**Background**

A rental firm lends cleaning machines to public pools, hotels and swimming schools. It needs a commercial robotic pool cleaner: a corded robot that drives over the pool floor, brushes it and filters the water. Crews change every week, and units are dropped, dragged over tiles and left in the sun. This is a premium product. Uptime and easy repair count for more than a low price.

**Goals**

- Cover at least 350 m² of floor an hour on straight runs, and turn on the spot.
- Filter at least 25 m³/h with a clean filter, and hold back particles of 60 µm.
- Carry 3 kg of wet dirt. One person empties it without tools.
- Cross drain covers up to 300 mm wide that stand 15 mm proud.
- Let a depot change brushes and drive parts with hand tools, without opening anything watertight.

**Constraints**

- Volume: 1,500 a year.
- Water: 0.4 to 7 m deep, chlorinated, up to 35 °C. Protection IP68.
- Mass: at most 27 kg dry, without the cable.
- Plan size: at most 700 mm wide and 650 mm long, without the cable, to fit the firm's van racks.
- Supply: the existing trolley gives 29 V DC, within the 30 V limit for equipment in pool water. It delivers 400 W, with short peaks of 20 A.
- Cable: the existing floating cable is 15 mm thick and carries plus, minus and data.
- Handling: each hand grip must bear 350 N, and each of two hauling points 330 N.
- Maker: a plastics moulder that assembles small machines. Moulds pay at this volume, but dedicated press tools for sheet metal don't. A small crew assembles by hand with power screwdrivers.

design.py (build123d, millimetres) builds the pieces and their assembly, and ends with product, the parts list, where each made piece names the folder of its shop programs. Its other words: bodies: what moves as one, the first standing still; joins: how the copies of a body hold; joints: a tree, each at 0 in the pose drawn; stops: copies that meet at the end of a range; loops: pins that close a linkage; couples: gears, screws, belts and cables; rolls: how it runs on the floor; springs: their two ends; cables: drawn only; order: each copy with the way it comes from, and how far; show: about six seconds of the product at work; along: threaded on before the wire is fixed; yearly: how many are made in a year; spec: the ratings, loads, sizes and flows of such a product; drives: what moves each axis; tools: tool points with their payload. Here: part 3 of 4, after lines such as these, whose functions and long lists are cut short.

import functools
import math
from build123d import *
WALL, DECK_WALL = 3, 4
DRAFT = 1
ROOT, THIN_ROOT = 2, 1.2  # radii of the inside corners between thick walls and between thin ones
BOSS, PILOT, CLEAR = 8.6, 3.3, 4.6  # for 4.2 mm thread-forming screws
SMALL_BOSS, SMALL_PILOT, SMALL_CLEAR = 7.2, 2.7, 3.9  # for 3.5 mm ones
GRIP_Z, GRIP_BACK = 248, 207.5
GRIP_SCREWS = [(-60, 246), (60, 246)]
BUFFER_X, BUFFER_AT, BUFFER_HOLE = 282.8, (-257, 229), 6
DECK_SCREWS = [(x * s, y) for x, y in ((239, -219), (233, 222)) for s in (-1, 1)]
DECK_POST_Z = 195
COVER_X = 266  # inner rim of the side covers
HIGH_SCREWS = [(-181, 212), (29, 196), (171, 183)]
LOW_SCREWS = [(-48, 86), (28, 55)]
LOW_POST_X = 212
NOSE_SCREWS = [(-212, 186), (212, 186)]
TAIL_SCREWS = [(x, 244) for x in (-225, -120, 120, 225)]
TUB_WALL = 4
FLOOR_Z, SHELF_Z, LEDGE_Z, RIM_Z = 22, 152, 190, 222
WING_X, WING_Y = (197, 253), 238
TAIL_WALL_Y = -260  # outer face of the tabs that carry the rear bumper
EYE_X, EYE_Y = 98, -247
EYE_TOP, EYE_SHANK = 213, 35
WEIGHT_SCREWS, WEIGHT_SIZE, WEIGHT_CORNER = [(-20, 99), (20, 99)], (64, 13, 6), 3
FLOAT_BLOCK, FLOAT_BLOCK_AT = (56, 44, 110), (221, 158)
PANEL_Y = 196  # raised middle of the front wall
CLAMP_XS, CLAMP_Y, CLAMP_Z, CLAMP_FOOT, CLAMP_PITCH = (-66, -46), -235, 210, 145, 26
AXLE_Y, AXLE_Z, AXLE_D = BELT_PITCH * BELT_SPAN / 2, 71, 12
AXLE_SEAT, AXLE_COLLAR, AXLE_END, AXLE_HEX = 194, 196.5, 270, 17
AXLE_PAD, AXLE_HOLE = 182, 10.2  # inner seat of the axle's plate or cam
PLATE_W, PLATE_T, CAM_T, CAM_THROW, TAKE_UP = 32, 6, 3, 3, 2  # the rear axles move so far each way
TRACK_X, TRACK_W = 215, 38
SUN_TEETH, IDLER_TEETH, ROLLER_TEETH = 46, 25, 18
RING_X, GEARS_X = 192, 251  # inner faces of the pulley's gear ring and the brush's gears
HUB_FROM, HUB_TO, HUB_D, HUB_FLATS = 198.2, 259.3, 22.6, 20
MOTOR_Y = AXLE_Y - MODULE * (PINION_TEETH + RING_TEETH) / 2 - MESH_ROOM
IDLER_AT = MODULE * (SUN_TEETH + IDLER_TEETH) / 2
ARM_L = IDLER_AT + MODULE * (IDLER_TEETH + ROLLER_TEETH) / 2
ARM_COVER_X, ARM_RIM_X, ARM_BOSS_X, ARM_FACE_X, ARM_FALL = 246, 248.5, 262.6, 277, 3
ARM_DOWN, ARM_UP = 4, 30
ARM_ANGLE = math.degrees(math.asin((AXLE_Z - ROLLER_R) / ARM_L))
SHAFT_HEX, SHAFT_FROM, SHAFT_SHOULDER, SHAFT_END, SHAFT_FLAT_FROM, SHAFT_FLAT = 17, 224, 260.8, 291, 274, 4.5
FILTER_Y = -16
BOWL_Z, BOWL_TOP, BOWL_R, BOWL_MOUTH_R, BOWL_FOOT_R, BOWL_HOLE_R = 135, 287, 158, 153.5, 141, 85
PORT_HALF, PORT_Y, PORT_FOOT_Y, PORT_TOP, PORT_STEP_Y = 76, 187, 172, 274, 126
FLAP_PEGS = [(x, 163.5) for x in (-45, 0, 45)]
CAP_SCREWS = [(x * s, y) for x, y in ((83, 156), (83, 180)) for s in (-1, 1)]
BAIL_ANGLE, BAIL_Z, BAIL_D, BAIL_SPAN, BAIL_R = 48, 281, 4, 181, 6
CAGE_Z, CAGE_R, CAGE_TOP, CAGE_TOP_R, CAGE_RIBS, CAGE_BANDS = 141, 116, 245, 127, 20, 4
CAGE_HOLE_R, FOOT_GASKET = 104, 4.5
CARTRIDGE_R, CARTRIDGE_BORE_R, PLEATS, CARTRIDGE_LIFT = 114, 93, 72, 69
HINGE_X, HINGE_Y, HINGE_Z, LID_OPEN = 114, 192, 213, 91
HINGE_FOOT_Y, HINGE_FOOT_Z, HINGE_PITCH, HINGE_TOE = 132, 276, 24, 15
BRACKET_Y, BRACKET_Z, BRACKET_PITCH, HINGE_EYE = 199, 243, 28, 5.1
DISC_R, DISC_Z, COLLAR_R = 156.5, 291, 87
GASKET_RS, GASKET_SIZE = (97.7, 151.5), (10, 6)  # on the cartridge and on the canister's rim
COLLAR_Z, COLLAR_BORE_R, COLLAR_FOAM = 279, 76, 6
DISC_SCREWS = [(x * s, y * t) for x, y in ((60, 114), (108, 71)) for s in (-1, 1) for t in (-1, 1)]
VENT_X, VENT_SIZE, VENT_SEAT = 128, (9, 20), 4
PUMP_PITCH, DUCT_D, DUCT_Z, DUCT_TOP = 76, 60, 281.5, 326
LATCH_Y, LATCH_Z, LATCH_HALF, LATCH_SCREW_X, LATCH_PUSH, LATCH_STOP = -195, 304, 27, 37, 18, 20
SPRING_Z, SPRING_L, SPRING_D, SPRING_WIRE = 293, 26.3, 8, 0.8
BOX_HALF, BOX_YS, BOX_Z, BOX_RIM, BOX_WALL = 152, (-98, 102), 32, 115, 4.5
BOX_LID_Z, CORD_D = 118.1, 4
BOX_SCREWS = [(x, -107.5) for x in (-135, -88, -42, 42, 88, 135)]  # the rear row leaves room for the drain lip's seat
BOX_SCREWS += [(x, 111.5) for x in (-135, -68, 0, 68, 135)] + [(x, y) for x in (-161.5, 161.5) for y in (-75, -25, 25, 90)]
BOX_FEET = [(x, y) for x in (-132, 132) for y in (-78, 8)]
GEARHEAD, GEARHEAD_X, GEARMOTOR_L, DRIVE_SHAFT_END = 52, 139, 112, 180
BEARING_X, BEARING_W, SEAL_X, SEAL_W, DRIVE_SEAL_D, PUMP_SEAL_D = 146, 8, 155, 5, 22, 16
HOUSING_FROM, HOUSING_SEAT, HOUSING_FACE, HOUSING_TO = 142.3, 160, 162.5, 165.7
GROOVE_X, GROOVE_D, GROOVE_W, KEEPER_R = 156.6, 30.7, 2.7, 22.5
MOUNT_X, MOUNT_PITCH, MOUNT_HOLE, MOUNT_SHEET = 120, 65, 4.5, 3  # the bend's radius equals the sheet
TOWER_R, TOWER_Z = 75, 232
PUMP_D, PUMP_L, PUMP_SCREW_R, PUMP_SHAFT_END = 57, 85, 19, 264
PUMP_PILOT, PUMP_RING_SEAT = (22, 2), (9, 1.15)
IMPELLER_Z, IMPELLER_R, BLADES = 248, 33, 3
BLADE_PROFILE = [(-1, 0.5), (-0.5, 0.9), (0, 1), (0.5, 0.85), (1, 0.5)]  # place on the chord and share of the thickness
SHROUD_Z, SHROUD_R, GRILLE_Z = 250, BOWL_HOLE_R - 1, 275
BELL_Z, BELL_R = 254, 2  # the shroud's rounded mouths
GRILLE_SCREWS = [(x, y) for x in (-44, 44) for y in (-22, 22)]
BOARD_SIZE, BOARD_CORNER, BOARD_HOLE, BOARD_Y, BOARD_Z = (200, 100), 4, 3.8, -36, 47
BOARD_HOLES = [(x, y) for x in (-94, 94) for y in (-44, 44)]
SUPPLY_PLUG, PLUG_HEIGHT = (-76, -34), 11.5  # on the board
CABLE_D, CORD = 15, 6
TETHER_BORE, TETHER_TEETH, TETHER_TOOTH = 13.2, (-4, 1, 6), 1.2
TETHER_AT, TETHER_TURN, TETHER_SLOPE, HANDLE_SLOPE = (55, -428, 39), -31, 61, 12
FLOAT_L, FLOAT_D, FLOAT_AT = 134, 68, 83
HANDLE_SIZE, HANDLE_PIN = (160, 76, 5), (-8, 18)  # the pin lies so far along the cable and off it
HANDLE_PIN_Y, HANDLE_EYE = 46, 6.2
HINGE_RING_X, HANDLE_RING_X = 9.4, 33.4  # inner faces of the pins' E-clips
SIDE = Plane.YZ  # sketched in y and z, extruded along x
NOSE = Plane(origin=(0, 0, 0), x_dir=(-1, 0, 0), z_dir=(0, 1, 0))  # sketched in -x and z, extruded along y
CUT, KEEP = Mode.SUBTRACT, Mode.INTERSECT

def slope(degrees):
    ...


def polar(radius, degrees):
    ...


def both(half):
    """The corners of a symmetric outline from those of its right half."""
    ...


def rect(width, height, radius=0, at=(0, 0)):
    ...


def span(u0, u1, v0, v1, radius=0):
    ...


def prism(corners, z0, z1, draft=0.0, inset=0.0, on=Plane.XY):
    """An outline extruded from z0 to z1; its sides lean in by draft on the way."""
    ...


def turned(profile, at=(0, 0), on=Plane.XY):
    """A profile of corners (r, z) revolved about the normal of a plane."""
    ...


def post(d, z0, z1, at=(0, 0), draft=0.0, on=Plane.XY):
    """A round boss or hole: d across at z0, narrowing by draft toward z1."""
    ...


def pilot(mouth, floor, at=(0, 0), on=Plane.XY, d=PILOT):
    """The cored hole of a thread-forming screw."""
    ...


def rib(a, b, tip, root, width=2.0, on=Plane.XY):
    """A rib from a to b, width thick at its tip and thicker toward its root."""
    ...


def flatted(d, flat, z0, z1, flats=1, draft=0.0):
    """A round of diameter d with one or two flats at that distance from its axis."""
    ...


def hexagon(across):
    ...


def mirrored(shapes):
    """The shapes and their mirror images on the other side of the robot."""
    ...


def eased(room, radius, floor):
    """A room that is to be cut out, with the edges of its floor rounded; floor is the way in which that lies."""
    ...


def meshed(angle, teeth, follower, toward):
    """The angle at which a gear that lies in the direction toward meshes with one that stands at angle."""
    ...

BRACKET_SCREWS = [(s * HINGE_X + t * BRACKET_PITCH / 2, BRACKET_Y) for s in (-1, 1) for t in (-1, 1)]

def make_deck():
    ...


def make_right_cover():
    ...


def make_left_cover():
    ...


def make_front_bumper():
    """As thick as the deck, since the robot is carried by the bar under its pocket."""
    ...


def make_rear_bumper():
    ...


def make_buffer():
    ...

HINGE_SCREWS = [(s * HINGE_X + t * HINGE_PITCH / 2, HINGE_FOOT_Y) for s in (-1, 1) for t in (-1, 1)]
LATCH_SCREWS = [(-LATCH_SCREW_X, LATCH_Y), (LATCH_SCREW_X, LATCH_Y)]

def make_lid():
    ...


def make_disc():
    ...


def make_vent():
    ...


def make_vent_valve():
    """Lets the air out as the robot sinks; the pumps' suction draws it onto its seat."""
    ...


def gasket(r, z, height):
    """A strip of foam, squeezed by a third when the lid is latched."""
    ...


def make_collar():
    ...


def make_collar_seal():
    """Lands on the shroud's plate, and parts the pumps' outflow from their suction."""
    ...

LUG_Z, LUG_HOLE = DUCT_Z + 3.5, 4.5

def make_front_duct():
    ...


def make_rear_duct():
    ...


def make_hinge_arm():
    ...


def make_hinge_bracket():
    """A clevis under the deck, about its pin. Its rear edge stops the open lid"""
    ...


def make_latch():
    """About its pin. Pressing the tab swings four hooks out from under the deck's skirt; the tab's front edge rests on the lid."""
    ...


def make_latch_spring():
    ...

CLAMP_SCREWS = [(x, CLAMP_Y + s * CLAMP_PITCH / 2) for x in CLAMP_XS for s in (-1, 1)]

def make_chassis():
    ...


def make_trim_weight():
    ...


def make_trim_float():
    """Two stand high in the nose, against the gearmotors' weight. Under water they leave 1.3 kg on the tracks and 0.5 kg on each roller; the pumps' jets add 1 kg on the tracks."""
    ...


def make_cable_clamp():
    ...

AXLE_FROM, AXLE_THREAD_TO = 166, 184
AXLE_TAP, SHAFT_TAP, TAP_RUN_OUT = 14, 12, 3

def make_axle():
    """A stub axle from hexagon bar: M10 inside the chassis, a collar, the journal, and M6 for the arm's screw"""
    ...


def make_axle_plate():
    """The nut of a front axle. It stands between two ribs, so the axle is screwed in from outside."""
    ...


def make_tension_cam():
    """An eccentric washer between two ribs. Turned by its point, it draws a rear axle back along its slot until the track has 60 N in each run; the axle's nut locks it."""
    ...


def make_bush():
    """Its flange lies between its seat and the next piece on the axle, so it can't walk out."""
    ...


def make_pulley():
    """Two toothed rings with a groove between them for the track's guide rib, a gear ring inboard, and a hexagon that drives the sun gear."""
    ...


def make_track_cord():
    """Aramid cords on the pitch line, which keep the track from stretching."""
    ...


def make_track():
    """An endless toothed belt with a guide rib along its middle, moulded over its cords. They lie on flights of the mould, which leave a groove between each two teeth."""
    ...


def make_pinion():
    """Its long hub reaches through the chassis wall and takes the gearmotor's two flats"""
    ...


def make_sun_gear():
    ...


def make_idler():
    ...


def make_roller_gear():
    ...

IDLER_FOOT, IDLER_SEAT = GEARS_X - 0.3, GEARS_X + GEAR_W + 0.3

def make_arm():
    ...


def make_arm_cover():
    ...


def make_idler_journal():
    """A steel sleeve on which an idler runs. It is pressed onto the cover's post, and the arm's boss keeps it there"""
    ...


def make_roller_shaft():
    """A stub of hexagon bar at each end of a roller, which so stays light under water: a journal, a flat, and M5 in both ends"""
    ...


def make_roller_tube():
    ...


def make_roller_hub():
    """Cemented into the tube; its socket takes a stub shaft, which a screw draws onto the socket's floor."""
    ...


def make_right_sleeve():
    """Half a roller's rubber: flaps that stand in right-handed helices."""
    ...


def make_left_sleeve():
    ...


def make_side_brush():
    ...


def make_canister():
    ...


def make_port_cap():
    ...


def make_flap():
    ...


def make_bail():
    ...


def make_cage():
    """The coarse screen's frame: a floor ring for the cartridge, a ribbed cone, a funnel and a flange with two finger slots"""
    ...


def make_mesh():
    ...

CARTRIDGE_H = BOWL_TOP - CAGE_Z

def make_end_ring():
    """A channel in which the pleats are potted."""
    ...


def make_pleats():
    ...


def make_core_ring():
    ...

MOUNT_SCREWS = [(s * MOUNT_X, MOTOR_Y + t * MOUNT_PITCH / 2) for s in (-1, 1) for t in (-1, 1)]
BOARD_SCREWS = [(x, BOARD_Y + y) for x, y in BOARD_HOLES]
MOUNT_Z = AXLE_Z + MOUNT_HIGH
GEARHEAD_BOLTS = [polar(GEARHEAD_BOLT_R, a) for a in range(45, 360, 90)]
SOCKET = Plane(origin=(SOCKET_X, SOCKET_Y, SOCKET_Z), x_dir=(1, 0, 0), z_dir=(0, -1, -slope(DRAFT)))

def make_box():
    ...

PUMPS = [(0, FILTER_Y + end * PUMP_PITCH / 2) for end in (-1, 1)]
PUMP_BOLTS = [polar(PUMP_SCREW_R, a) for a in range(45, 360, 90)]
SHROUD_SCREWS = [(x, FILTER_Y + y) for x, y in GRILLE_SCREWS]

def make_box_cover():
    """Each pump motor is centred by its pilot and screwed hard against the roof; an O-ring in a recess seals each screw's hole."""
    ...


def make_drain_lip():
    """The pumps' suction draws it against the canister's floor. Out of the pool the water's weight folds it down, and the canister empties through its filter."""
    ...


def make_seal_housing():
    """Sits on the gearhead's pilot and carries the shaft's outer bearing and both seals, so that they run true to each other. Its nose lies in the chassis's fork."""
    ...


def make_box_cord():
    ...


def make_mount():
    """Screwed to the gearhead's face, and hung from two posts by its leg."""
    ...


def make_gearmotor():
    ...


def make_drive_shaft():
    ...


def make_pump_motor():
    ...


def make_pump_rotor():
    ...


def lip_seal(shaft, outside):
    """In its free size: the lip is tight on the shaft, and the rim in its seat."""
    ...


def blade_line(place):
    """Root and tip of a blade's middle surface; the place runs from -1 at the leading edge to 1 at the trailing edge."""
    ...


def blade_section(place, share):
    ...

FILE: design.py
def under_blades():
    """What lies under the impeller's parting: it follows the middle of each blade a little past the edges, and a ramp leads to the next."""
    sections = []
    for root, tip in map(blade_line, (-1.08, -0.5, 0, 0.5, 1.08)):
        far = root + (tip - root) * 3.5
        sections.append(Wire.make_polygon([root, far, (far.X, far.Y, IMPELLER_Z - 50), (root.X, root.Y, IMPELLER_Z - 50)]))
    sector = [Solid.make_loft(sections), Solid.make_loft([sections[-1], Rot(0, 0, -360 / BLADES) * sections[0]], ruled=True)]
    return [turn * solid for turn in PolarLocations(0, BLADES) for solid in sector]


def make_impeller():
    """A propeller with twisted, cambered blades. Its hub is drafted both ways from the parting."""
    top = PUMP_SHAFT_END + WALL
    with BuildPart() as impeller:
        add(turned([(0, IMPELLER_Z), (7.7, IMPELLER_Z), (7.5, top, 1), (0, top)]))
        add(under_blades(), mode=CUT)
        add(post(14.4, IMPELLER_Z, top - 1, draft=-0.6))
        with PolarLocations(0, BLADES):
            add(Solid.make_loft([blade_section(*station) for station in BLADE_PROFILE]))
        add([flatted(8, 3.3, PUMP_SHAFT_END, IMPELLER_Z, draft=-0.55), post(4.3, PUMP_SHAFT_END, PUMP_SHAFT_END + 5)], mode=CUT)
    return impeller.part


def make_shroud():
    pumps = [(0, end * PUMP_PITCH / 2) for end in (-1, 1)]
    bore = IMPELLER_R + 1
    bell = [(0, GRILLE_Z), (bore, GRILLE_Z), (bore + (GRILLE_Z - BELL_Z) * slope(0.6), BELL_Z, BELL_R), (bore + WALL, BELL_Z), (bore + WALL, BELL_Z - 1), (0, BELL_Z - 1)]
    with BuildPart() as shroud:
        add([post(2 * IMPELLER_R + 8.2, GRILLE_Z, BELL_Z, at, DRAFT) for at in pumps] + [post(11, GRILLE_Z, SHROUD_Z, at, DRAFT) for at in GRILLE_SCREWS])
        add(post(2 * SHROUD_R, GRILLE_Z - WALL, GRILLE_Z))
        add([turned(bell, at) for at in pumps] + [post(CLEAR, GRILLE_Z, SHROUD_Z, at, -0.55) for at in GRILLE_SCREWS], mode=CUT)
        add([rib(*((u, y + math.copysign(1, y) * v) for u, v in (polar(bore + 0.7, a), polar(bore + 4, a))), TOWER_Z + 3, GRILLE_Z - WALL) for _, y in pumps for a in range(-70, 251, 20)])  # finger guard
    return shroud.part


def make_grille():
    pumps = [(0, end * PUMP_PITCH / 2) for end in (-1, 1)]
    with BuildPart() as grille:
        with BuildSketch(Plane.XY.offset(GRILLE_Z)):
            RectangleRounded(100, 56, 7)
            with Locations(*pumps):
                Circle(PUMP_PITCH / 2 - 0.6)
                Circle(IMPELLER_R, mode=CUT)
                with PolarLocations(22.5, 14):
                    Rectangle(23, 1.8)
                Circle(12)
                Circle(9.5, mode=CUT)
            with Locations(*GRILLE_SCREWS):
                Circle(CLEAR / 2, mode=CUT)
        extrude(amount=WALL)
        add([turned([(IMPELLER_R, GRILLE_Z + WALL), (IMPELLER_R + 3, GRILLE_Z + WALL), (IMPELLER_R + 2.6, DUCT_Z - 1.5), (IMPELLER_R + 0.2, DUCT_Z - 1.5)], at) for at in pumps])
    return grille.part


def make_board():
    with BuildPart() as board:
        with BuildSketch():
            RectangleRounded(*BOARD_SIZE, BOARD_CORNER)
            with Locations(*BOARD_HOLES):
                Circle(BOARD_HOLE / 2, mode=CUT)
            with Locations(Pos(*SUPPLY_PLUG) * Pos(5.33, -5.62)):  # key peg of the Mega-Fit socket
                Circle(0.9, mode=CUT)
        extrude(amount=1.6)
    return board.part


def make_sachet():
    with BuildPart() as sachet:
        Box(44, 26, 12, align=(Align.CENTER, Align.CENTER, Align.MIN))
        fillet(sachet.edges(), 4)
    return sachet.part


def make_socket():
    """Three-pole IP68 socket with an M20 thread behind its flange and M24 in front."""
    with BuildPart() as socket:
        add(turned([(0, -16), (10, -16), (10, 1.6), (15, 1.6), (15, 4), (12, 4), (12, 16), (8, 16), (8, 6), (0, 6)]))
        add(prism(span(-1.5, 1.5, 6.5, 9), 6, 16))
    return socket.part


def make_socket_nut():
    with BuildPart() as nut:
        add(prism(hexagon(26), 0, 6))
        add(post(20, 0, 6), mode=CUT)
    return nut.part


def make_plug():
    with BuildPart() as plug:
        add(turned([(0, 6), (7.9, 6), (7.9, 16), (12, 16), (12, 6), (15.5, 6), (15.5, 22, 2), (11, 22), (10, 42), (CABLE_D / 2, 42), (CABLE_D / 2, 36), (0, 36)]))
        add(prism(span(-1.6, 1.6, 6.4, 9), 6, 16), mode=CUT)
    return plug.part


# ---------------------------------------------------------------- tether


def make_eye():
    with BuildPart() as eye:
        add([post(6, 0, EYE_SHANK), post(13, 0, -4)])
        with Locations(Pos(0, 0, -14.5) * Rot(0, 90, 0)):
            Torus(10.5, 2.7)
    return eye.part


def make_ferrule():
    with BuildPart() as ferrule:
        with BuildSketch():
            SlotOverall(2 * CORD + 3, CORD + 3)
            SlotOverall(2 * CORD, CORD, mode=CUT)
        extrude(amount=6, both=True)
    return ferrule.part


def float_body(inset=0.0):
    with BuildPart() as body:
        with BuildSketch():
            Ellipse(FLOAT_D / 2 - inset, FLOAT_L / 2 + 3.5 - inset)
            with Locations((FLOAT_D / 2, 0)):
                Rectangle(FLOAT_D, FLOAT_L - 2 * inset, mode=KEEP)
        revolve(axis=Axis.Y)
    return body.part


def make_float_half():
    """Two are welded round the cable, which lies along y."""
    with BuildPart() as half:
        add(float_body())
        add(float_body(2.5), mode=CUT)
        add(Compound([rib((x, -70), (x, 70), 0, 40, 1.4) for x in (-CABLE_D / 2 - 1, CABLE_D / 2 + 1)]) & float_body(1.2))  # walls of the two sealed chambers
        add(Compound([rib((-40, y), (40, y), 0, 40, 1.4) for y in (-30, 0, 30)]) & float_body(1.2))
        add(Compound([post(5, 0, 40, (x, y), -0.6) for x in (-20, 20) for y in (-30, 30)]) & float_body(1.2))
        add(prism(rect(100, 200), 0, -50), mode=CUT)
        add([post(2.4, 0, -3, (20, y), 2) for y in (-30, 30)])  # pegs that locate the other half
        add([post(CABLE_D, -80, 80, on=NOSE), *(post(2.5, 0, 7, (-20, y), DRAFT) for y in (-30, 30))], mode=CUT)
        add(Compound([prism(span(-27, -14, y - 0.7, y + 0.7), 15, 40) for y in (-22, 20)]).cut(float_body(0.8)), mode=CUT)
    return half.part


CORD_HOLES = [(-71, 26), (71, 26)]


def make_handle():
    width, length, corner = HANDLE_SIZE
    grip = -length / 2 + 10
    with BuildPart() as handle:
        for side in (-1, 1):
            add(prism(both([(width / 2 - 0.3, grip), (width / 2 - 0.3, length / 2, corner)]), 0, side * 8, 1.5))
        add(turned([(0, -width / 2 - 5), (7, -width / 2 - 4.5, 5), (8.5, -width / 2), (10.5, -width / 2), (10.5, width / 2), (8.5, width / 2), (7, width / 2 + 4.5, 5), (0, width / 2 + 5)], (grip, 0), SIDE))
        add([prism(span(-62.5, 62.5, grip + 10.6, 20, 3), 0, side * 9, -1.5) for side in (-1, 1)], mode=CUT)
        pocket = lambda *sides: eased(prism(span(*sides, 2), 9, -5, 1.5), THIN_ROOT, (0, 0, -1))
        add(mirrored([pocket(65.5, 77, grip + 10.8, 5), pocket(65.5, 77, 7.5, 35), pocket(22, 63, 23, 35)]) + [pocket(-19.5, 19.5, 23, 35)], mode=CUT)
        add(mirrored([eased(prism(span(x + 1.2, x + 24.6, grip - 7.1, grip + 7.1, 2), -11, 5.4, 1.5), THIN_ROOT, (0, 0, 1)) for x in (0, 26, 52)] + [prism(span(78.5, 82.3, grip - 3.4, grip + 3.4), -12, 3, 1.5)]), mode=CUT)  # the grip is cored from below
        add(mirrored([prism([(36, -7), (HANDLE_PIN_Y + 6.5, -7, 6), (HANDLE_PIN_Y + 6.5, 7, 6), (36, 7)], 29, 33, on=SIDE)]))
        add([post(HANDLE_EYE, -40, 40, (HANDLE_PIN_Y, 0), on=SIDE), *(post(CORD + 0.5, -9, 0, at) for at in CORD_HOLES)], mode=CUT)
    return handle.part


TETHER_SCREWS = [(-17, 2), (17, 2)]


def clamp_half(way):
    """What both halves of the handle's clamp share: a flange and half a sleeve on the cable, which lies along y."""
    r = TETHER_BORE / 2
    teeth = [(r - bite, y + step) for y in TETHER_TEETH for bite, step in ((0, -1.4), (TETHER_TOOTH, -0.3), (TETHER_TOOTH, 0.3), (0, 1.4))]
    with BuildPart() as half:
        add([prism(span(-28.6, 28.6, -7, 9, 3), 0, way * 3.8, DRAFT), post(CABLE_D + 5, -7, 9, on=NOSE) & prism(rect(40, 40), 0, way * 20)])
        add(turned([(0, -7), (r + 0.8, -7), (r, -6), *teeth, (r, 8), (r + 0.8, 9), (0, 9)], on=NOSE), mode=CUT)  # three ring teeth sink into the cable's foam jacket
    return half.part


def make_clamp_top():
    along, off = HANDLE_PIN
    with BuildPart() as top:
        add(clamp_half(1))
        add(mirrored([prism([(along - 7, 0), (6, 0), (along + 5, off + 6.5, 6), (along - 6.6, off + 6.5, 6)], 20, 30, on=SIDE) & rib((26.4, -20), (26.4, 20), off + 7, 0, 3.5)]))
        add([post(6.7, -40, 40, HANDLE_PIN, on=SIDE), *(post(SMALL_CLEAR, 0, 5, at) for at in TETHER_SCREWS)], mode=CUT)
    return top.part


def make_clamp_back():
    with BuildPart() as back:
        add([clamp_half(-1), *(post(SMALL_BOSS + 0.4, -1, -10.5, at, DRAFT) for at in TETHER_SCREWS)])
        add([pilot(0, -11, at, d=SMALL_PILOT) for at in TETHER_SCREWS], mode=CUT)
    return back.part


# ---------------------------------------------------------------- standard parts


def pan_screw(d, length, head, height, point=0.0):
    """A cross-recessed pan head screw; with a point it forms its own thread."""
    tip = [(0.1 * d, -length), (d / 2, point - length)] if point else [(0.39 * d, -length), (d / 2, 0.12 * d - length)]
    with BuildPart() as screw:
        add(turned([(0, -length), *tip, (d / 2, 0), (head / 2, 0), (head / 2, 0.52 * height), (0.32 * head, height), (0, height)]))
        add([prism(rect(*size), 0.45 * height, height) for size in ((0.52 * head, 0.2 * d), (0.2 * d, 0.52 * head))], mode=CUT)
    return screw.part


def tapping_screw(d, length):
    return pan_screw(d, length, round(1.9 * d, 1), 0.83 * d, 0.8 * d)


def make_hub_screw():
    with BuildPart() as screw:  # ISO 7380 M6
        add(turned([(0, -12), (2.4, -12), (3, -11.4), (3, 0), (5.25, 0), (5.25, 0.5), (4.2, 2.2, 4), (2.3, 3.3), (0, 3.3)]))
        add(prism(hexagon(4), 1.2, 4), mode=CUT)
    return screw.part


def washer(bore, outside, thickness):
    with BuildPart() as ring:
        add(turned(span(bore / 2, outside / 2, 0, thickness)))
    return ring.part


def o_ring(bore, cord):
    with BuildPart() as ring:  # ISO 3601
        Torus((bore + cord) / 2, cord / 2)
    return ring.part


def lock_nut(d, across, height, overall):
    with BuildPart() as nut:  # ISO 7040
        add([prism(hexagon(across), 0, height), post(0.94 * across, height, overall, draft=20)])
        add(post(d, 0, overall), mode=CUT)
    return nut.part


def e_clip(groove, outside):
    with BuildPart() as clip:  # DIN 6799
        add(washer(groove, outside, 0.7))
        add(prism(span(0, outside, -0.42 * groove, 0.42 * groove), 0, 1), mode=CUT)
    return clip.part


def pivot_pin(d, length, ring):
    """About its middle, with a groove for an E-clip so far out on each side."""
    r, end = d / 2, length / 2
    half = [(r, ring), (r - 0.5, ring), (r - 0.5, ring + 0.74), (r, ring + 0.74), (r, end - 0.4), (r - 0.4, end), (0, end)]
    with BuildPart() as pin:
        add(turned([*((u, -v) for u, v in reversed(half)), *half]))
    return pin.part


def dowel(d, length):
    with BuildPart() as pin:  # ISO 2338
        add(turned([(0, 0), (0.4 * d, 0), (d / 2, 0.1 * d), (d / 2, length - 0.1 * d), (0.4 * d, length), (0, length)]))
    return pin.part


# ---------------------------------------------------------------- places

RIGHT = SIDE.location
HALF_TURN = Rot(0, 0, 180)
LEFT = HALF_TURN * RIGHT
DOWN = Rot(180, 0, 0)
FILTER = Pos(0, FILTER_Y, 0)
CARTRIDGE = Pos(0, FILTER_Y, CAGE_Z + CARTRIDGE_LIFT)
OPEN = Pos(0, HINGE_Y, HINGE_Z) * Rot(-LID_OPEN, 0, 0) * Pos(0, -HINGE_Y, -HINGE_Z)
LATCH = OPEN * Pos(0, LATCH_Y, LATCH_Z)

# Corners in the order front right, front left, rear left, rear right; the first of each pair carries the brush gears.
HUBS = [end * place for end in (Location(), HALF_TURN) for place in (RIGHT * Pos(AXLE_Y, AXLE_Z), LEFT * Pos(-AXLE_Y, AXLE_Z))]
ARMS = [hub * Rot(0, 0, turn) for hub, turn in zip(HUBS, (-ARM_ANGLE, 180 + ARM_ANGLE) * 2)]
IDLER_TURN = meshed(0, SUN_TEETH, IDLER_TEETH, -ARM_ANGLE)
ROLLER_TURN = meshed(IDLER_TURN, IDLER_TEETH, ROLLER_TEETH, -ARM_ANGLE)
IDLERS = [arm * Pos(IDLER_AT, 0) * Rot(0, 0, IDLER_TURN + ARM_ANGLE) for arm in ARMS[::2]]
ROLLERS = [arm * Pos(ARM_L, 0) * Rot(0, 0, ROLLER_TURN + ARM_ANGLE) for arm in ARMS[::2]]
ROLLER_ENDS = [roller * end for roller in ROLLERS for end in (Location(), Rot(0, 180, 0))]
MOTORS = [LEFT * Pos(-MOTOR_Y, AXLE_Z), RIGHT * Pos(MOTOR_Y, AXLE_Z)]
TETHER = Pos(TETHER_AT) * Rot(0, 0, TETHER_TURN) * Rot(TETHER_SLOPE, 0, 0)
HANDLE = TETHER * Pos(0, *HANDLE_PIN) * Rot(HANDLE_SLOPE - TETHER_SLOPE, 0, 0) * Pos(0, -HANDLE_PIN_Y, 0)
EYES = [Pos(s * EYE_X, EYE_Y, LEDGE_Z - 1.6) for s in (-1, 1)]
FERRULES = [Pos(s * EYE_X, -262, 138) * Rot(-15, 0, 0) for s in (-1, 1)]


def facing(at, way):
    """The place of a screw whose head faces that way."""
    return Plane(origin=at, z_dir=way).location


def cover_screws(x, places):
    return {name: [facing((s * (x + WALL), y, z), (s, 0, 0)) for y, z in places] for name, s in (("left cover", -1), ("right cover", 1))}


# The front axles and the machine screws of hubs, rollers, side brushes, pinions and impellers carry a dry nylon locking patch (DIN 267-28)
# The screws of the motors, in steel and PBT, go in with threadlocker
# Where the 4.2 x 16 screws sit, and which way their heads face
SCREWS = {
    "box cover": [Pos(*at, BOX_LID_Z + BOX_WALL) for at in BOX_SCREWS],
    "motors": [Pos(*at, MOUNT_Z + MOUNT_SHEET) for at in MOUNT_SCREWS],
    "box feet": [Pos(*at, FLOOR_Z) * DOWN for at in BOX_FEET],
    "cable clamps": [Pos(*at, CLAMP_Z + WALL) for at in CLAMP_SCREWS],
    "nose": [facing((x, WING_Y - 4.2, z), (0, -1, 0)) for x, z in NOSE_SCREWS],
    "rear bumper": [facing((x, TAIL_WALL_Y + WALL, z), (0, 1, 0)) for x, z in TAIL_SCREWS],
    "brackets": [Pos(*at, BRACKET_Z - 4) * DOWN for at in BRACKET_SCREWS],
    "deck": [Pos(*at, DECK_POST_Z + WALL) for at in DECK_SCREWS],
    **cover_screws(LOW_POST_X, LOW_SCREWS),
    "hinge arms": [OPEN * Pos(*at, HINGE_FOOT_Z - 4) * DOWN for at in HINGE_SCREWS],
}
# the 4.2 x 13 ones
SHORT_SCREWS = {
    "grip": [facing((x, GRIP_BACK, z), (0, 1, 0)) for x, z in GRIP_SCREWS],
    **cover_screws(COVER_X, HIGH_SCREWS),
    **{f"housing {k}": [motor * Pos(0, KEEPER_R, HOUSING_FACE)] for k, motor in enumerate(MOTORS, 1)},
}
# and the 3.5 x 13 ones
SMALL_SCREWS = {
    "board": [Pos(*at, BOARD_Z + 1.6) for at in BOARD_SCREWS],
    **{f"arm {k + 1}": [arm * Pos(IDLER_AT, 0, IDLER_SEAT + WALL)] for k, arm in enumerate(ARMS)},
    "disc": [OPEN * FILTER * Pos(*at, DISC_Z) * DOWN for at in DISC_SCREWS],
    "port caps": [FILTER * end * Pos(*at, PORT_TOP + WALL) for end in (Location(), HALF_TURN) for at in CAP_SCREWS],
    "tether": [TETHER * Pos(*at, 3.8) for at in TETHER_SCREWS],
}

if __name__ == "__main__":
    bush, pulley, arm, arm_cover, axle, track = make_bush(), make_pulley(), make_arm(), make_arm_cover(), make_axle(), make_track()
    pinion, sun, idler, idler_journal, roller_gear = make_pinion(), make_sun_gear(), make_idler(), make_idler_journal(), make_roller_gear()
    shaft, tube, roller_hub, side_brush = make_roller_shaft(), make_roller_tube(), make_roller_hub(), make_side_brush()
    right_sleeve, left_sleeve = make_right_sleeve(), make_left_sleeve()
    gearmotor, drive_shaft, pump_motor, pump_rotor, impeller, mount = make_gearmotor(), make_drive_shaft(), make_pump_motor(), make_pump_rotor(), make_impeller(), make_mount()
    port_cap, flap, end_ring, vent, hinge_arm, bracket = make_port_cap(), make_flap(), make_end_ring(), make_vent(), make_hinge_arm(), make_hinge_bracket()
    trim_float, cable_clamp, eye, ferrule, float_half = make_trim_float(), make_cable_clamp(), make_eye(), make_ferrule(), make_float_half()
    screw, small_screw, latch_screw, long_screw, duct_screw = (tapping_screw(*size) for size in ((4.2, 16), (3.5, 13), (3, 12), (4.2, 45), (4.2, 60)))
    m4_screw, m5_screw, hub_screw = pan_screw(4, 10, 8, 3.1), pan_screw(5, 12, 9.5, 3.7), make_hub_screw()
    hub_washer, eye_washer, pump_washer, pump_screw = washer(6.4, 18, 1.6), washer(6.4, 12, 1.6), washer(4.3, 9, 0.8), pan_screw(4, 12, 8, 3.1)
    axle_plate, tension_cam, track_cord, seal_housing = make_axle_plate(), make_tension_cam(), make_track_cord(), make_seal_housing()
    inner_ring, outer_ring, housing_ring, pump_ring = washer(12, 17.1, BEARING_W), washer(17.6, 28, BEARING_W), o_ring(30, 2), o_ring(6, 1.5)

    axle_nut, eye_nut, hinge_pin = lock_nut(10, 16, 8.4, 11.4), lock_nut(6, 10, 5.2, 7), pivot_pin(5, 24, HINGE_RING_X)
    hinge_clip, handle_clip, vent_valve, short_screw = e_clip(4, 9), e_clip(5, 11), make_vent_valve(), tapping_screw(4.2, 13)
    drive_seal, pump_seal, latch_washer, flap_clip, buffer = lip_seal(12, DRIVE_SEAL_D), lip_seal(8, PUMP_SEAL_D), washer(3.2, 9, 0.8), washer(3, 9.5, 0.3), make_buffer()
    assembly = Compound(children=[
        Location() * make_chassis(),  # Chassis-1
        Location() * make_deck(),  # Deck-1
        Location() * make_left_cover(),  # Left cover-1
        Location() * make_right_cover(),  # Right cover-1
        Location() * make_front_bumper(),  # Front bumper-1
        Location() * make_rear_bumper(),  # Rear bumper-1
        *[side * Pos(s * BUFFER_AT[0], BUFFER_AT[1], BUFFER_X) * buffer for side, s in ((LEFT, -1), (RIGHT, 1))],  # Corner buffer
        *[Pos(s * FLOAT_BLOCK_AT[0], FLOAT_BLOCK_AT[1], SHELF_Z + TUB_WALL) * trim_float for s in (-1, 1)],  # Trim float
        facing((0, PANEL_Y - 4.5, WEIGHT_SCREWS[0][1]), (0, -1, 0)) * Rot(0, 0, 90) * make_trim_weight(),  # Trim weight-1
        *[Pos(x, CLAMP_Y, CLAMP_Z) * Rot(0, 0, 90) * cable_clamp for x in CLAMP_XS],  # Cable clamp
        *[hub * axle for hub in HUBS],  # Axle
        *[hub * Pos(0, 0, AXLE_PAD - PLATE_T) * axle_plate for hub in HUBS[:2]],  # Axle plate
        *[hub * Pos(0, 0, AXLE_PAD - CAM_T) * tension_cam for hub in HUBS[2:]],  # Tension cam
        *[hub * Pos(0, 0, AXLE_PAD - CAM_T) * DOWN * axle_nut for hub in HUBS[2:]],  # Axle nut
        *[hub * pulley for hub in HUBS],  # Pulley
        *[hub * place * bush for hub in HUBS for place in (Pos(0, 0, HUB_FROM), Pos(0, 0, HUB_TO) * DOWN)],  # Bush
        *[place * Pos(at, 0, ARM_BOSS_X) * bush for place in ARMS for at in (0, ARM_L)],  # Bush
        *[side * Pos(0, AXLE_Z, TRACK_X) * track for side in (LEFT, RIGHT)],  # Track
        *[side * Pos(0, AXLE_Z, TRACK_X) * track_cord for side in (LEFT, RIGHT)],  # Track cord
        *[place * pinion for place in MOTORS],  # Pinion
        *[place * arm for place in ARMS],  # Arm
        *[place * arm_cover for place in ARMS],  # Arm cover
        *[hub * Pos(0, 0, AXLE_END) * hub_washer for hub in HUBS],  # Hub washer
        *[hub * Pos(0, 0, AXLE_END + 1.6) * hub_screw for hub in HUBS],  # Hub screw
        *[hub * sun for hub in HUBS[::2]],  # Sun gear
        *[place * idler for place in IDLERS],  # Idler
        *[place * Pos(IDLER_AT, 0) * idler_journal for place in ARMS[::2]],  # Idler journal
        *[place * roller_gear for place in ROLLERS],  # Roller gear
        *[place * shaft for place in ROLLER_ENDS],  # Roller shaft
        *[place * Pos(0, 0, SHAFT_FROM - WALL) * DOWN * m5_screw for place in ROLLER_ENDS],  # Shaft screw
        *[place * tube for place in ROLLERS],  # Roller tube
        *[place * roller_hub for place in ROLLER_ENDS],  # Roller hub
        *[place * left_sleeve for place in ROLLER_ENDS[::2]],  # Left-hand sleeve
        *[place * right_sleeve for place in ROLLER_ENDS[1::2]],  # Right-hand sleeve
        *[place * side_brush for place in ROLLER_ENDS],  # Side brush
        *[place * Pos(0, 0, SHAFT_END + WALL) * m5_screw for place in ROLLER_ENDS],  # Brush screw
        Location() * make_box(),  # Motor box-1
        Location() * make_box_cover(),  # Box cover-1
        Location() * make_box_cord(),  # Box seal-1
        *[place * gearmotor for place in MOTORS],  # Gearmotor
        *[place * drive_shaft for place in MOTORS],  # Drive shaft
        *[place * seal_housing for place in MOTORS],  # Seal housing
        *[place * Pos(0, 0, GROOVE_X) * housing_ring for place in MOTORS],  # Housing O-ring
        *[place * Pos(0, 0, BEARING_X) * inner_ring for place in MOTORS],  # Bearing inner ring
        *[place * Pos(0, 0, BEARING_X) * outer_ring for place in MOTORS],  # Bearing outer ring
        *[place * Pos(0, 0, SEAL_X + SEAL_W * k) * drive_seal for place in MOTORS for k in (0, 1)],  # Drive seal
        *[place * Pos(0, 0, GEARHEAD_X) * mount for place in MOTORS],  # Motor bracket
        *[place * Pos(*at, GEARHEAD_X + MOUNT_SHEET) * m5_screw for place in MOTORS for at in GEARHEAD_BOLTS],  # Motor screw
        *[Pos(*at) * pump_motor for at in PUMPS],  # Pump motor
        *[Pos(*at) * pump_rotor for at in PUMPS],  # Pump rotor
        *[Pos(*at, TOWER_Z + SEAL_W * k) * pump_seal for at in PUMPS for k in (0, 1)],  # Pump seal
        *[Pos(u, y + v, TOWER_Z - BOX_WALL + PUMP_RING_SEAT[1] / 2) * pump_ring for _, y in PUMPS for u, v in PUMP_BOLTS],  # Pump O-ring
        *[Pos(u, y + v, TOWER_Z) * pump_washer for _, y in PUMPS for u, v in PUMP_BOLTS],  # Pump washer
        FILTER * make_drain_lip(),  # Drain lip-1
        *[Pos(*at) * impeller for at in PUMPS],  # Impeller
        FILTER * make_shroud(),  # Shroud-1
        FILTER * make_grille(),  # Grille-1
        *[Pos(*at, GRILLE_Z + WALL) * long_screw for at in SHROUD_SCREWS],  # Grille screw
        *[Pos(u, y + v, TOWER_Z + 0.8) * pump_screw for _, y in PUMPS for u, v in PUMP_BOLTS],  # Pump screw
        *[Pos(*at, PUMP_SHAFT_END + WALL) * m4_screw for at in PUMPS],  # M4 screw
        *[place * Pos(0, 0, DRIVE_SHAFT_END + WALL) * m4_screw for place in MOTORS],  # M4 screw
        *[facing((x, PANEL_Y, z), (0, 1, 0)) * m4_screw for x, z in WEIGHT_SCREWS],  # M4 screw
        Pos(0, BOARD_Y, BOARD_Z) * make_board(),  # Control board-1
        Pos(124, -49, BOX_Z + BOX_WALL) * make_sachet(),  # Drying sachet-1
        SOCKET.location * make_socket(),  # Cable socket-1
        SOCKET.location * Pos(0, 0, -0.2) * washer(20, 29, 2),  # Socket seal-1
        SOCKET.location * Pos(0, 0, -BOX_WALL - 6) * make_socket_nut(),  # Socket nut-1
        SOCKET.location * make_plug(),  # Cable plug-1
        FILTER * make_canister(),  # Canister-1
        *[FILTER * end * port_cap for end in (Location(), HALF_TURN)],  # Port cap
        *[FILTER * end * Pos(0, 0, BOWL_Z + WALL) * flap for end in (Location(), HALF_TURN)],  # Flap
        *[FILTER * end * Pos(*at, BOWL_Z + WALL + 1) * flap_clip for end in (Location(), HALF_TURN) for at in FLAP_PEGS],  # Flap clip
        FILTER * Pos(0, 0, BAIL_Z) * Rot(0, 0, BAIL_ANGLE + 180) * make_bail(),  # Bail-1
        FILTER * gasket(GASKET_RS[0], BOWL_Z + WALL, FOOT_GASKET),  # Foot gasket-1
        FILTER * make_cage(),  # Screen cage-1
        FILTER * make_mesh(),  # Screen mesh-1
        *[CARTRIDGE * end * end_ring for end in (Location(), Pos(0, 0, CARTRIDGE_H) * DOWN)],  # End ring
        CARTRIDGE * make_pleats(),  # Pleats-1
        CARTRIDGE * Pos(0, 0, 0.62 * CARTRIDGE_H) * make_core_ring(),  # Core ring-1
        OPEN * make_lid(),  # Lid-1
        OPEN * FILTER * make_disc(),  # Lid disc-1
        *[OPEN * FILTER * Pos(s * VENT_X, 0, DISC_Z) * vent for s in (-1, 1)],  # Vent
        OPEN * FILTER * make_collar(),  # Collar-1
        OPEN * FILTER * Pos(0, 0, COLLAR_Z - COLLAR_FOAM) * make_collar_seal(),  # Collar seal-1
        *[OPEN * FILTER * Pos(s * VENT_X, 0, DISC_Z) * vent_valve for s in (-1, 1)],  # Vent valve
        OPEN * FILTER * gasket(GASKET_RS[0], DISC_Z, -GASKET_SIZE[1]),  # Cartridge gasket-1
        OPEN * FILTER * gasket(GASKET_RS[1], DISC_Z, -GASKET_SIZE[1]),  # Canister gasket-1
        OPEN * make_front_duct(),  # Front duct-1
        OPEN * make_rear_duct(),  # Rear duct-1
        OPEN * FILTER * Pos(0, 0, LUG_Z + 2 * WALL) * washer(4.5, 8, DUCT_TOP - LUG_Z - 2 * WALL),  # Duct spacer-1
        OPEN * FILTER * Pos(0, 0, LUG_Z) * DOWN * duct_screw,  # Duct screw-1
        *[OPEN * Pos(s * HINGE_X, HINGE_Y, HINGE_Z) * hinge_arm for s in (-1, 1)],  # Hinge arm
        *[Pos(s * HINGE_X, HINGE_Y, HINGE_Z) * bracket for s in (-1, 1)],  # Hinge bracket
        *[Pos(s * HINGE_X, HINGE_Y, HINGE_Z) * RIGHT * hinge_pin for s in (-1, 1)],  # Hinge pin
        *[Pos(s * HINGE_X, HINGE_Y, HINGE_Z) * side * Pos(0, 0, HINGE_RING_X) * Rot(0, 0, 90) * hinge_clip for s in (-1, 1) for side in (LEFT, RIGHT)],  # Hinge clip
        LATCH * make_latch(),  # Latch-1
        LATCH * Pos(-35, 0, 0) * RIGHT * dowel(4, 70),  # Latch pin-1
        LATCH * Pos(0, -6.5, SPRING_Z - LATCH_Z) * NOSE.location * make_latch_spring(),  # Latch spring-1
        *[OPEN * Pos(*at, LATCH_Z - 2) * DOWN * latch_washer for at in LATCH_SCREWS],  # Latch washer
        *[OPEN * Pos(*at, LATCH_Z - 2.8) * DOWN * latch_screw for at in LATCH_SCREWS],  # Latch screw
        *[place * eye for place in EYES],  # Lifting eye
        *[place * hub_washer for place in EYES],  # Collar washer
        *[Pos(s * EYE_X, EYE_Y, EYE_TOP) * eye_washer for s in (-1, 1)],  # Eye washer
        *[Pos(s * EYE_X, EYE_Y, EYE_TOP + 1.6) * eye_nut for s in (-1, 1)],  # Eye nut
        *[place * ferrule for place in FERRULES],  # Ferrule
        *[TETHER * Pos(0, FLOAT_AT, 0) * Rot(0, turn, 0) * float_half for turn in (0, 180)],  # Float half
        TETHER * make_clamp_top(),  # Tether clamp-1
        TETHER * make_clamp_back(),  # Clamp back-1
        TETHER * Pos(0, *HANDLE_PIN) * RIGHT * pivot_pin(6, 80, HANDLE_RING_X),  # Handle pin-1
        *[HANDLE * Pos(0, HANDLE_PIN_Y, 0) * side * Pos(0, 0, HANDLE_RING_X) * Rot(0, 0, -90) * handle_clip for side in (LEFT, RIGHT)],  # Handle clip
        HANDLE * make_handle(),  # Handle-1
        *[place * screw for places in SCREWS.values() for place in places],  # Screw
        *[place * small_screw for places in SMALL_SCREWS.values() for place in places],  # Small screw
        *[place * short_screw for places in SHORT_SCREWS.values() for place in places],  # Short screw
    ])

YELLOW, BLACK, GREY, WHITE, BLUE = "#f7ab0a plastic", "#161618 plastic", "#303234 plastic", "#eee8dc plastic", "#0f5cb8 plastic"
RUBBER, STEEL = "black rubber", "stainless steel"


def made(folder, material, finish, **more):
    return {"folder": folder, "material": material, "finish": finish, **more}


def thread(male, d, pitch, start, end):
    return {"male": male, "d": d, "pitch": pitch, "from": list(start), "to": list(end)}


GEARMOTOR = "brushless gear motor 24 V 40 W, planetary 36:1, 2.7 N m, with Hall sensors, long shaft with two flats"
PUMP_MOTOR = "brushless motor 24 V 85 W, 2800 rpm, with Hall sensors"

PIECES = {
    "Chassis": made("chassis", "ABS", YELLOW),
    "Deck": made("deck", "ASA", YELLOW),
    "Left cover": made("left_cover", "ASA", YELLOW),
    "Right cover": made("right_cover", "ASA", YELLOW),
    "Front bumper": made("front_bumper", "PP-GF30", GREY),
    "Rear bumper": made("rear_bumper", "PP-GF30", GREY),
    "Trim float": made("trim_float", "foam", "black foam"),
    "Trim weight": made("trim_weight", "stainless steel 316", STEEL),
    "Cable clamp": made("cable_clamp", "PA6", YELLOW),
    "Axle": made("axle", "stainless steel 316", STEEL, threads=[thread(True, 10, 1.5, (0, 0, AXLE_FROM), (0, 0, AXLE_THREAD_TO)), thread(False, 6, 1, (0, 0, AXLE_END), (0, 0, AXLE_END - AXLE_TAP))]),
    "Axle plate": made("axle_plate", "stainless steel 316", STEEL, threads=[thread(False, 10, 1.5, (0, 0, 0), (0, 0, PLATE_T))]),
    "Tension cam": made("tension_cam", "stainless steel 316", STEEL),
    "Pulley": made("pulley", "acetal (POM)", BLACK),
    "Bush": made("bush", "acetal (POM)", WHITE),
    "Track": made("track", "TPU", "#ecc80c rubber"),
    "Pinion": made("pinion", "acetal (POM)", WHITE),
    "Arm": made("arm", "ASA", YELLOW),
    "Arm cover": made("arm_cover", "ASA", YELLOW),
    "Sun gear": made("sun_gear", "acetal (POM)", WHITE),
    "Idler": made("idler", "acetal (POM)", WHITE),
    "Idler journal": made("idler_journal", "stainless steel 316", STEEL),
    "Roller gear": made("roller_gear", "acetal (POM)", WHITE),
    "Roller shaft": made("roller_shaft", "stainless steel 316", STEEL, threads=[thread(False, 5, 0.8, (0, 0, z), (0, 0, z + s * SHAFT_TAP)) for z, s in ((SHAFT_FROM, 1), (SHAFT_END, -1))]),
    "Roller tube": made("roller_tube", "PVC", GREY),
    "Roller hub": made("roller_hub", "PVC", BLACK),
    "Left-hand sleeve": made("left_sleeve", "rubber EPDM", RUBBER),
    "Right-hand sleeve": made("right_sleeve", "rubber EPDM", RUBBER),
    "Side brush": made("side_brush", "TPU", RUBBER),
    "Motor box": made("box", "PBT-GF30", BLACK),
    "Box cover": made("box_cover", "PBT-GF30", BLACK),
    "Motor bracket": made("mount", "stainless steel 304", STEEL),
    "Seal housing": made("seal_housing", "stainless steel 316", STEEL),
    "Drain lip": made("drain_lip", "silicone", RUBBER),
    "Impeller": made("impeller", "PP-GF30", BLACK),
    "Shroud": made("shroud", "PP", BLACK),
    "Grille": made("grille", "PP", BLACK),
    "Control board": made("board", "FR4", "green"),
    "Canister": made("canister", "PC", "clear"),
    "Port cap": made("port_cap", "ABS", BLACK),
    "Flap": made("flap", "silicone", "white rubber"),
    "Bail": made("bail", "stainless steel 316", STEEL, flexible=True),
    "Screen cage": made("cage", "ABS", "clear"),
    "End ring": made("end_ring", "ABS", WHITE),
    "Core ring": made("core_ring", "ABS", WHITE),
    "Lid": made("lid", "ASA", YELLOW),
    "Lid disc": made("disc", "ABS", BLACK),
    "Vent": made("vent", "acetal (POM)", YELLOW),
    "Collar": made("collar", "ABS", YELLOW),
    "Collar seal": made("collar_seal", "foam", "black foam"),
    "Vent valve": made("vent_valve", "silicone", RUBBER),
    "Front duct": made("front_duct", "ABS", BLACK),
    "Rear duct": made("rear_duct", "ABS", BLACK),
    "Hinge arm": made("hinge_arm", "PA6-GF30", BLACK),
    "Hinge bracket": made("hinge_bracket", "PA6-GF30", BLACK),
    "Latch": made("latch", "acetal (POM)", GREY),
    "Latch spring": made("latch_spring", "stainless steel 304", STEEL),
    "Float half": made("float_half", "PP", BLUE),
    "Tether clamp": made("clamp_top", "PA6-GF30", BLACK),
    "Clamp back": made("clamp_back", "PA6-GF30", BLACK),
    "Handle": made("handle", "PA6-GF30", BLACK),
    "Gearmotor": {"bought": GEARMOTOR, "material": "steel", "finish": "aluminium", "grams": 1380, "threads": [thread(False, 5, 0.8, (*at, GEARHEAD_X), (*at, GEARHEAD_X - 12)) for at in GEARHEAD_BOLTS]},
    "Drive shaft": {"bought": GEARMOTOR, "material": "stainless steel 316", "finish": STEEL, "grams": 70, "threads": [thread(False, 4, 0.7, (0, 0, DRIVE_SHAFT_END), (0, 0, DRIVE_SHAFT_END - 11))]},
    "Pump motor": {"bought": PUMP_MOTOR, "material": "steel", "finish": "blackened steel", "grams": 850, "threads": [thread(False, 4, 0.7, (*at, TOWER_Z - BOX_WALL), (*at, TOWER_Z - BOX_WALL - 9)) for at in PUMP_BOLTS]},
    "Pump rotor": {"bought": PUMP_MOTOR, "material": "stainless steel 316", "finish": STEEL, "grams": 230, "threads": [thread(False, 4, 0.7, (0, 0, PUMP_SHAFT_END), (0, 0, PUMP_SHAFT_END - 11))]},
    "Drive seal": {"bought": "radial shaft seal 12 x 22 x 5, FKM", "material": "rubber FKM", "finish": RUBBER, "grams": 3},
    "Pump seal": {"bought": "radial shaft seal 8 x 16 x 5, FKM", "material": "rubber FKM", "finish": RUBBER, "grams": 2},
    "Box seal": {"bought": "O-ring cord 4 mm, EPDM, spliced", "material": "rubber EPDM", "finish": RUBBER, "grams": 15},
    "Socket seal": {"bought": "flat gasket 20 x 29 x 2, EPDM", "material": "rubber EPDM", "finish": RUBBER, "grams": 0.8},
    "Corner buffer": {"bought": "push-in rubber buffer 20 x 23 x 8", "material": "rubber EPDM", "finish": RUBBER, "grams": 4},
    "Flap clip": {"bought": "push-on retaining clip for 3 mm studs, A4", "material": "stainless steel 316", "finish": STEEL, "grams": 0.15},
    **{f"{name} gasket": {"bought": f"extra-soft EPDM foam strip 10 x 6, self-adhesive, {round(2 * math.pi * r)} long", "material": "foam", "finish": "black foam", "grams": 6} for name, r in zip(("Cartridge", "Canister"), GASKET_RS)},
    **{name: {"bought": f"pivot pin {size} with two ring grooves, A4", "material": "stainless steel 316", "finish": STEEL, "grams": grams} for name, size, grams in (("Hinge pin", "5 x 24", 4), ("Handle pin", "6 x 80", 18))},
    "Duct spacer": {"bought": "nylon spacer 4.5 x 8 x 35", "material": "PA6", "finish": BLACK, "grams": 1.4},
    "Foot gasket": {"bought": f"extra-soft EPDM foam strip 10 x {FOOT_GASKET}, self-adhesive, {round(2 * math.pi * GASKET_RS[0])} long", "material": "foam", "finish": "black foam", "grams": 4},
    "Track cord": {"bought": "aramid tension cord 0.8 mm, 24 turns", "material": "fabric", "finish": "#c9b45a fabric", "grams": 14},
    **{name: {"bought": size, "material": "rubber EPDM", "finish": RUBBER} for name, size in (("Housing O-ring", "ORING 30x2"), ("Pump O-ring", "ORING 6x1.5"))},
    **{f"Bearing {ring} ring": {"bought": "BEARING 6001"} for ring in ("inner", "outer")},
    "Drying sachet": {"bought": "silica gel sachet 15 g", "material": "fabric", "finish": "#c9a877 fabric", "grams": 15},
    "Cable socket": {"bought": "IP68 panel socket, 3 poles, 20 A", "material": "PA6", "finish": BLACK, "grams": 22, "threads": [thread(True, 20, 1.5, (0, 0, -16), (0, 0, 0)), thread(True, 24, 1.5, (0, 0, 4), (0, 0, 16))]},
    "Socket nut": {"bought": "lock nut M20 x 1.5, nylon", "material": "PA6", "finish": BLACK, "grams": 3, "threads": [thread(False, 20, 1.5, (0, 0, 0), (0, 0, 6))]},
    "Cable plug": {"bought": "IP68 cable plug, 3 poles, 20 A, keyed, with coupling nut", "material": "PA6", "finish": WHITE, "grams": 30, "threads": [thread(False, 24, 1.5, (0, 0, 6), (0, 0, 16))]},
    "Screen mesh": {"bought": "polyester filter mesh sleeve, 150 micron", "material": "fabric", "finish": "white fabric", "grams": 12},
    "Pleats": {"bought": "pleated polyester filter medium, 50 micron", "material": "fabric", "finish": "#f3f0ea fabric", "grams": 190},
    "Lifting eye": {"bought": f"eye bolt M6 x {EYE_SHANK}, A4", "material": "stainless steel 316", "finish": STEEL, "grams": 22, "threads": [thread(True, 6, 1, (0, 0, 0), (0, 0, EYE_SHANK))]},
    "Ferrule": {"bought": "oval crimp ferrule for 6 mm rope", "material": "stainless steel 316", "finish": "nickel", "grams": 5},
    **{f"{name} washer": {"bought": "ISO 7093 large washer 6.4 x 18 x 1.6, A4", "material": "stainless steel 316", "finish": STEEL, "grams": 3} for name in ("Hub", "Collar")},
    "Latch washer": {"bought": "ISO 7093 large washer 3.2 x 9 x 0.8, A4", "material": "stainless steel 316", "finish": STEEL, "grams": 0.4},
    **{name: {"bought": size, "material": "stainless steel 316", "finish": STEEL} for name, size in {
        "Screw": "TAPPING 4.2x16", "Small screw": "TAPPING 3.5x13", "Latch screw": "TAPPING 3x12", "Grille screw": "TAPPING 4.2x45", "Duct screw": "TAPPING 4.2x60",
        "M4 screw": "ISO7045 M4x10", "Brush screw": "ISO7045 M5x12", "Hub screw": "ISO7380 M6x12", "Shaft screw": "ISO7045 M5x12", "Axle nut": "ISO7040 M10",
        "Eye washer": "ISO7089 M6", "Eye nut": "ISO7040 M6", "Latch pin": "ISO2338 4x70", "Hinge clip": "DIN6799 4", "Handle clip": "DIN6799 5",
        "Short screw": "TAPPING 4.2x13", "Pump screw": "ISO7045 M4x12", "Pump washer": "ISO7089 M4", "Motor screw": "ISO7045 M5x12"}.items()},
}


def copies(name, *numbers):
    return [f"{name}-{number}" for number in numbers]


def screws(use):
    """The copies of the thread-forming screws that serve one use."""
    kinds = (("Screw", SCREWS), ("Short screw", SHORT_SCREWS), ("Small screw", SMALL_SCREWS))
    return [f"{name}-{k}" for name, uses in kinds for k, serves in enumerate((key for key, places in uses.items() for _ in places), 1) if serves == use]


def point(place, *at):
    return [round(v, 3) for v in (place * Pos(*at)).position] if at else point(place, 0, 0, 0)


def way(place, *along):
    return [round(v, 5) for v in (place * Pos(*along)).position - place.position]


X, Y, Z = [1, 0, 0], [0, 1, 0], [0, 0, 1]
MINUS_X, MINUS_Y, MINUS_Z = [-1, 0, 0], [0, -1, 0], [0, 0, -1]
UNDER_LID, OVER_LID = way(OPEN, 0, 0, -1), way(OPEN, 0, 0, 1)
CORNERS = ["front right", "front left", "rear left", "rear right"]
OUTWARD = [X, MINUS_X, MINUS_X, X]
ENDS, SIDES = ["front", "rear"], ["left", "right"]
PULLEY_JOINTS = ["right track", "left track", "rear left pulley", "rear right pulley"]

BODIES = {
    "frame": ["Chassis-1"],
    **{f"{corner} pulley": [f"Pulley-{k}", *copies("Bush", 2 * k - 1, 2 * k), *([f"Sun gear-{k // 2 + 1}"] if k % 2 else [])] for k, corner in enumerate(CORNERS, 1)},
    **{f"{corner} arm": [f"Arm-{k}", f"Arm cover-{k}", *copies("Bush", 2 * k + 7, 2 * k + 8), *screws(f"arm {k}"), *([f"Idler journal-{k // 2 + 1}"] if k % 2 else [])] for k, corner in enumerate(CORNERS, 1)},
    **{f"{side} pinion": [f"Pinion-{k}", f"Drive shaft-{k}", f"Bearing inner ring-{k}", f"M4 screw-{k + 2}"] for k, side in enumerate(SIDES, 1)},
    **{f"{end} idler": [f"Idler-{k}"] for k, end in enumerate(ENDS, 1)},
    **{f"{end} roller": [f"{name}-{k}" for name in ("Roller tube", "Roller gear", "Left-hand sleeve", "Right-hand sleeve")] + [copy for name in ("Roller shaft", "Shaft screw", "Roller hub", "Side brush", "Brush screw") for copy in copies(name, 2 * k - 1, 2 * k)] for k, end in enumerate(ENDS, 1)},
    **{f"{end} impeller": [f"Impeller-{k}", f"Pump rotor-{k}", f"M4 screw-{k}"] for k, end in enumerate(ENDS[::-1], 1)},
    "lid": ["Lid-1", "Lid disc-1", "Collar-1", "Collar seal-1", "Cartridge gasket-1", "Canister gasket-1", "Front duct-1", "Rear duct-1", "Duct spacer-1", "Duct screw-1", "Latch pin-1", "Latch spring-1", *screws("disc"), *screws("hinge arms")] + [copy for name in ("Vent", "Vent valve", "Hinge arm", "Latch screw", "Latch washer") for copy in copies(name, 1, 2)],
    "latch": ["Latch-1"],
    "canister": ["Canister-1", "Foot gasket-1", "Screen cage-1", "Screen mesh-1", *copies("Port cap", 1, 2), *copies("Flap", 1, 2), *copies("Flap clip", *range(1, 7)), *screws("port caps")],
    "bail": ["Bail-1"],
    "cartridge": ["Pleats-1", "Core ring-1", *copies("End ring", 1, 2)],
    "float": copies("Float half", 1, 2),
    "tether clamp": ["Tether clamp-1", "Clamp back-1", *screws("tether")],
    "handle": ["Handle-1", "Handle pin-1", *copies("Handle clip", 1, 2)],
}

JOINS = [
    *([f"Bush-{2 * k - j}", f"Pulley-{k}", "press"] for k in range(1, 5) for j in (0, 1)),
    *([f"Bush-{2 * k + 8 - j}", f"Arm-{k}", "press"] for k in range(1, 5) for j in (0, 1)),
    *([f"Idler journal-{k}", f"Arm cover-{2 * k - 1}", "press"] for k in (1, 2)),
    *([f"Drive seal-{2 * k - j}", f"Seal housing-{k}", "press"] for k in (1, 2) for j in (0, 1)),
    *([f"Bearing outer ring-{k}", f"Seal housing-{k}", "press"] for k in (1, 2)),
    *([f"Bearing inner ring-{k}", f"Drive shaft-{k}", "glue"] for k in (1, 2)),  # slip fit with anaerobic retaining compound and activator, so that no press force goes through the gearhead
    *([f"Track-{k}", f"Track cord-{k}", "overmould"] for k in (1, 2)),
    *([f"Pump seal-{k}", "Box cover-1", "press"] for k in range(1, 5)),
    *([f"Flap clip-{k}", "Canister-1", "clamp"] for k in range(1, 7)),
    *([f"Roller hub-{2 * k - j}", f"Roller tube-{k}", "glue"] for k in (1, 2) for j in (0, 1)),
    *([f"{hand}-hand sleeve-{k}", f"Roller tube-{k}", "press"] for k in (1, 2) for hand in ("Left", "Right")),
    *([f"{name}-{k}", other, join] for k in (1, 2) for name, other, join in (
        ("Vent", "Lid disc-1", "snap"), ("Vent valve", f"Vent-{k}", "snap"), ("Handle clip", "Handle pin-1", "snap"), ("End ring", "Pleats-1", "glue"), ("Trim float", "Chassis-1", "glue"), ("Corner buffer", "Rear bumper-1", "snap"))),
    ["Screen mesh-1", "Screen cage-1", "glue"],
    ["Core ring-1", "Pleats-1", "glue"], ["Collar seal-1", "Collar-1", "glue"], ["Drying sachet-1", "Motor box-1", "glue"], ["Foot gasket-1", "Canister-1", "glue"], ["Drain lip-1", "Box cover-1", "press"],
    ["Screen cage-1", "Canister-1", "rests"], ["Float half-1", "Float half-2", "weld"], ["Cartridge gasket-1", "Lid disc-1", "glue"], ["Canister gasket-1", "Lid disc-1", "glue"],
    *([f"Hinge clip-{2 * k - j}", f"Hinge pin-{k}", "snap"] for k in (1, 2) for j in (0, 1)),
]


def hinge(name, on, moves, at, axis=X, **more):
    return {"name": name, "type": "hinge", "on": on, "moves": moves, "at": at, "axis": axis, **more}


LIFTS = [X, MINUS_X]  # the axis about which the front and the rear arms rise

JOINTS = [
    *(hinge(name, "frame", f"{corner} pulley", point(hub, 0, 0, TRACK_X)) for name, corner, hub in zip(PULLEY_JOINTS, CORNERS, HUBS)),
    *(hinge(f"{side} pinion", "frame", f"{side} pinion", point(motor, 0, 0, GEARHEAD_X)) for side, motor in zip(SIDES, MOTORS)),
    *(hinge(f"{ENDS[k]} arms", "frame", f"{CORNERS[2 * k]} arm", point(HUBS[2 * k], 0, 0, ARM_BOSS_X), LIFTS[k], range=[-ARM_DOWN, ARM_UP], holds_by="load") for k in (0, 1)),
    *(hinge(f"{CORNERS[2 * k + 1]} arm", "frame", f"{CORNERS[2 * k + 1]} arm", point(HUBS[2 * k + 1], 0, 0, ARM_BOSS_X), LIFTS[k]) for k in (0, 1)),
    *(hinge(f"{ENDS[k]} {part}", f"{CORNERS[2 * k]} arm", f"{ENDS[k]} {part}", point(places[k], 0, 0, z)) for k in (0, 1) for part, places, z in (("idler", IDLERS, GEARS_X), ("roller", ROLLERS, ARM_BOSS_X))),
    *(hinge(f"{end} impeller", "frame", f"{end} impeller", [*at, TOWER_Z], Z) for end, at in zip(ENDS[::-1], PUMPS)),  # anticlockwise from above, they lift the water and tighten their screws
    hinge("lid", "frame", "lid", [0, HINGE_Y, HINGE_Z], range=[0, LID_OPEN], after={"cartridge": -CARTRIDGE_LIFT, "latch": LATCH_PUSH}),  # open, its weight keeps it on its stop; shut, the latch holds it
    hinge("latch", "lid", "latch", point(LATCH), range=[0, LATCH_STOP]),
    {"name": "canister", "type": "slide", "on": "frame", "moves": "canister", "at": [0, FILTER_Y, BOWL_Z], "axis": Z, "range": [0, 230], "comes_out": True},
    {"name": "cartridge", "type": "slide", "on": "canister", "moves": "cartridge", "at": [0, FILTER_Y, CAGE_Z], "axis": Z, "range": [-CARTRIDGE_LIFT, 90], "comes_out": True, "holds_by": "posed"},
    hinge("bail", "canister", "bail", [0, FILTER_Y, BAIL_Z], way(Rot(0, 0, BAIL_ANGLE), -1, 0, 0), slack=True),
    # Float and clamp sit fast on the cable and go where it goes
    *(hinge(name, "frame", name, point(TETHER, 0, y, 0), way(TETHER, 0, 1, 0), slack=True) for name, y in (("float", FLOAT_AT), ("tether clamp", 0))),
    hinge("handle", "tether clamp", "handle", point(TETHER, 0, *HANDLE_PIN), way(TETHER, 1, 0, 0), slack=True),
]

STOPS = [
    *({"joint": f"{end} arms", "at": at, "between": [f"Arm-{k}", cover]} for end, k, cover in (("front", 1, "Right cover-1"), ("rear", 3, "Left cover-1")) for at in (-ARM_DOWN, ARM_UP)),
    {"joint": "lid", "at": 0, "between": ["Hinge arm-1", "Hinge bracket-1"]},
    {"joint": "lid", "at": LID_OPEN, "between": ["Lid-1", "Deck-1"]},
    *({"joint": "latch", "at": at, "between": ["Latch-1", "Lid-1"]} for at in (0, LATCH_STOP)),
    {"joint": "canister", "at": 0, "between": ["Canister-1", "Chassis-1"]},
    {"joint": "cartridge", "at": -CARTRIDGE_LIFT, "between": ["End ring-1", "Screen cage-1"]},
]
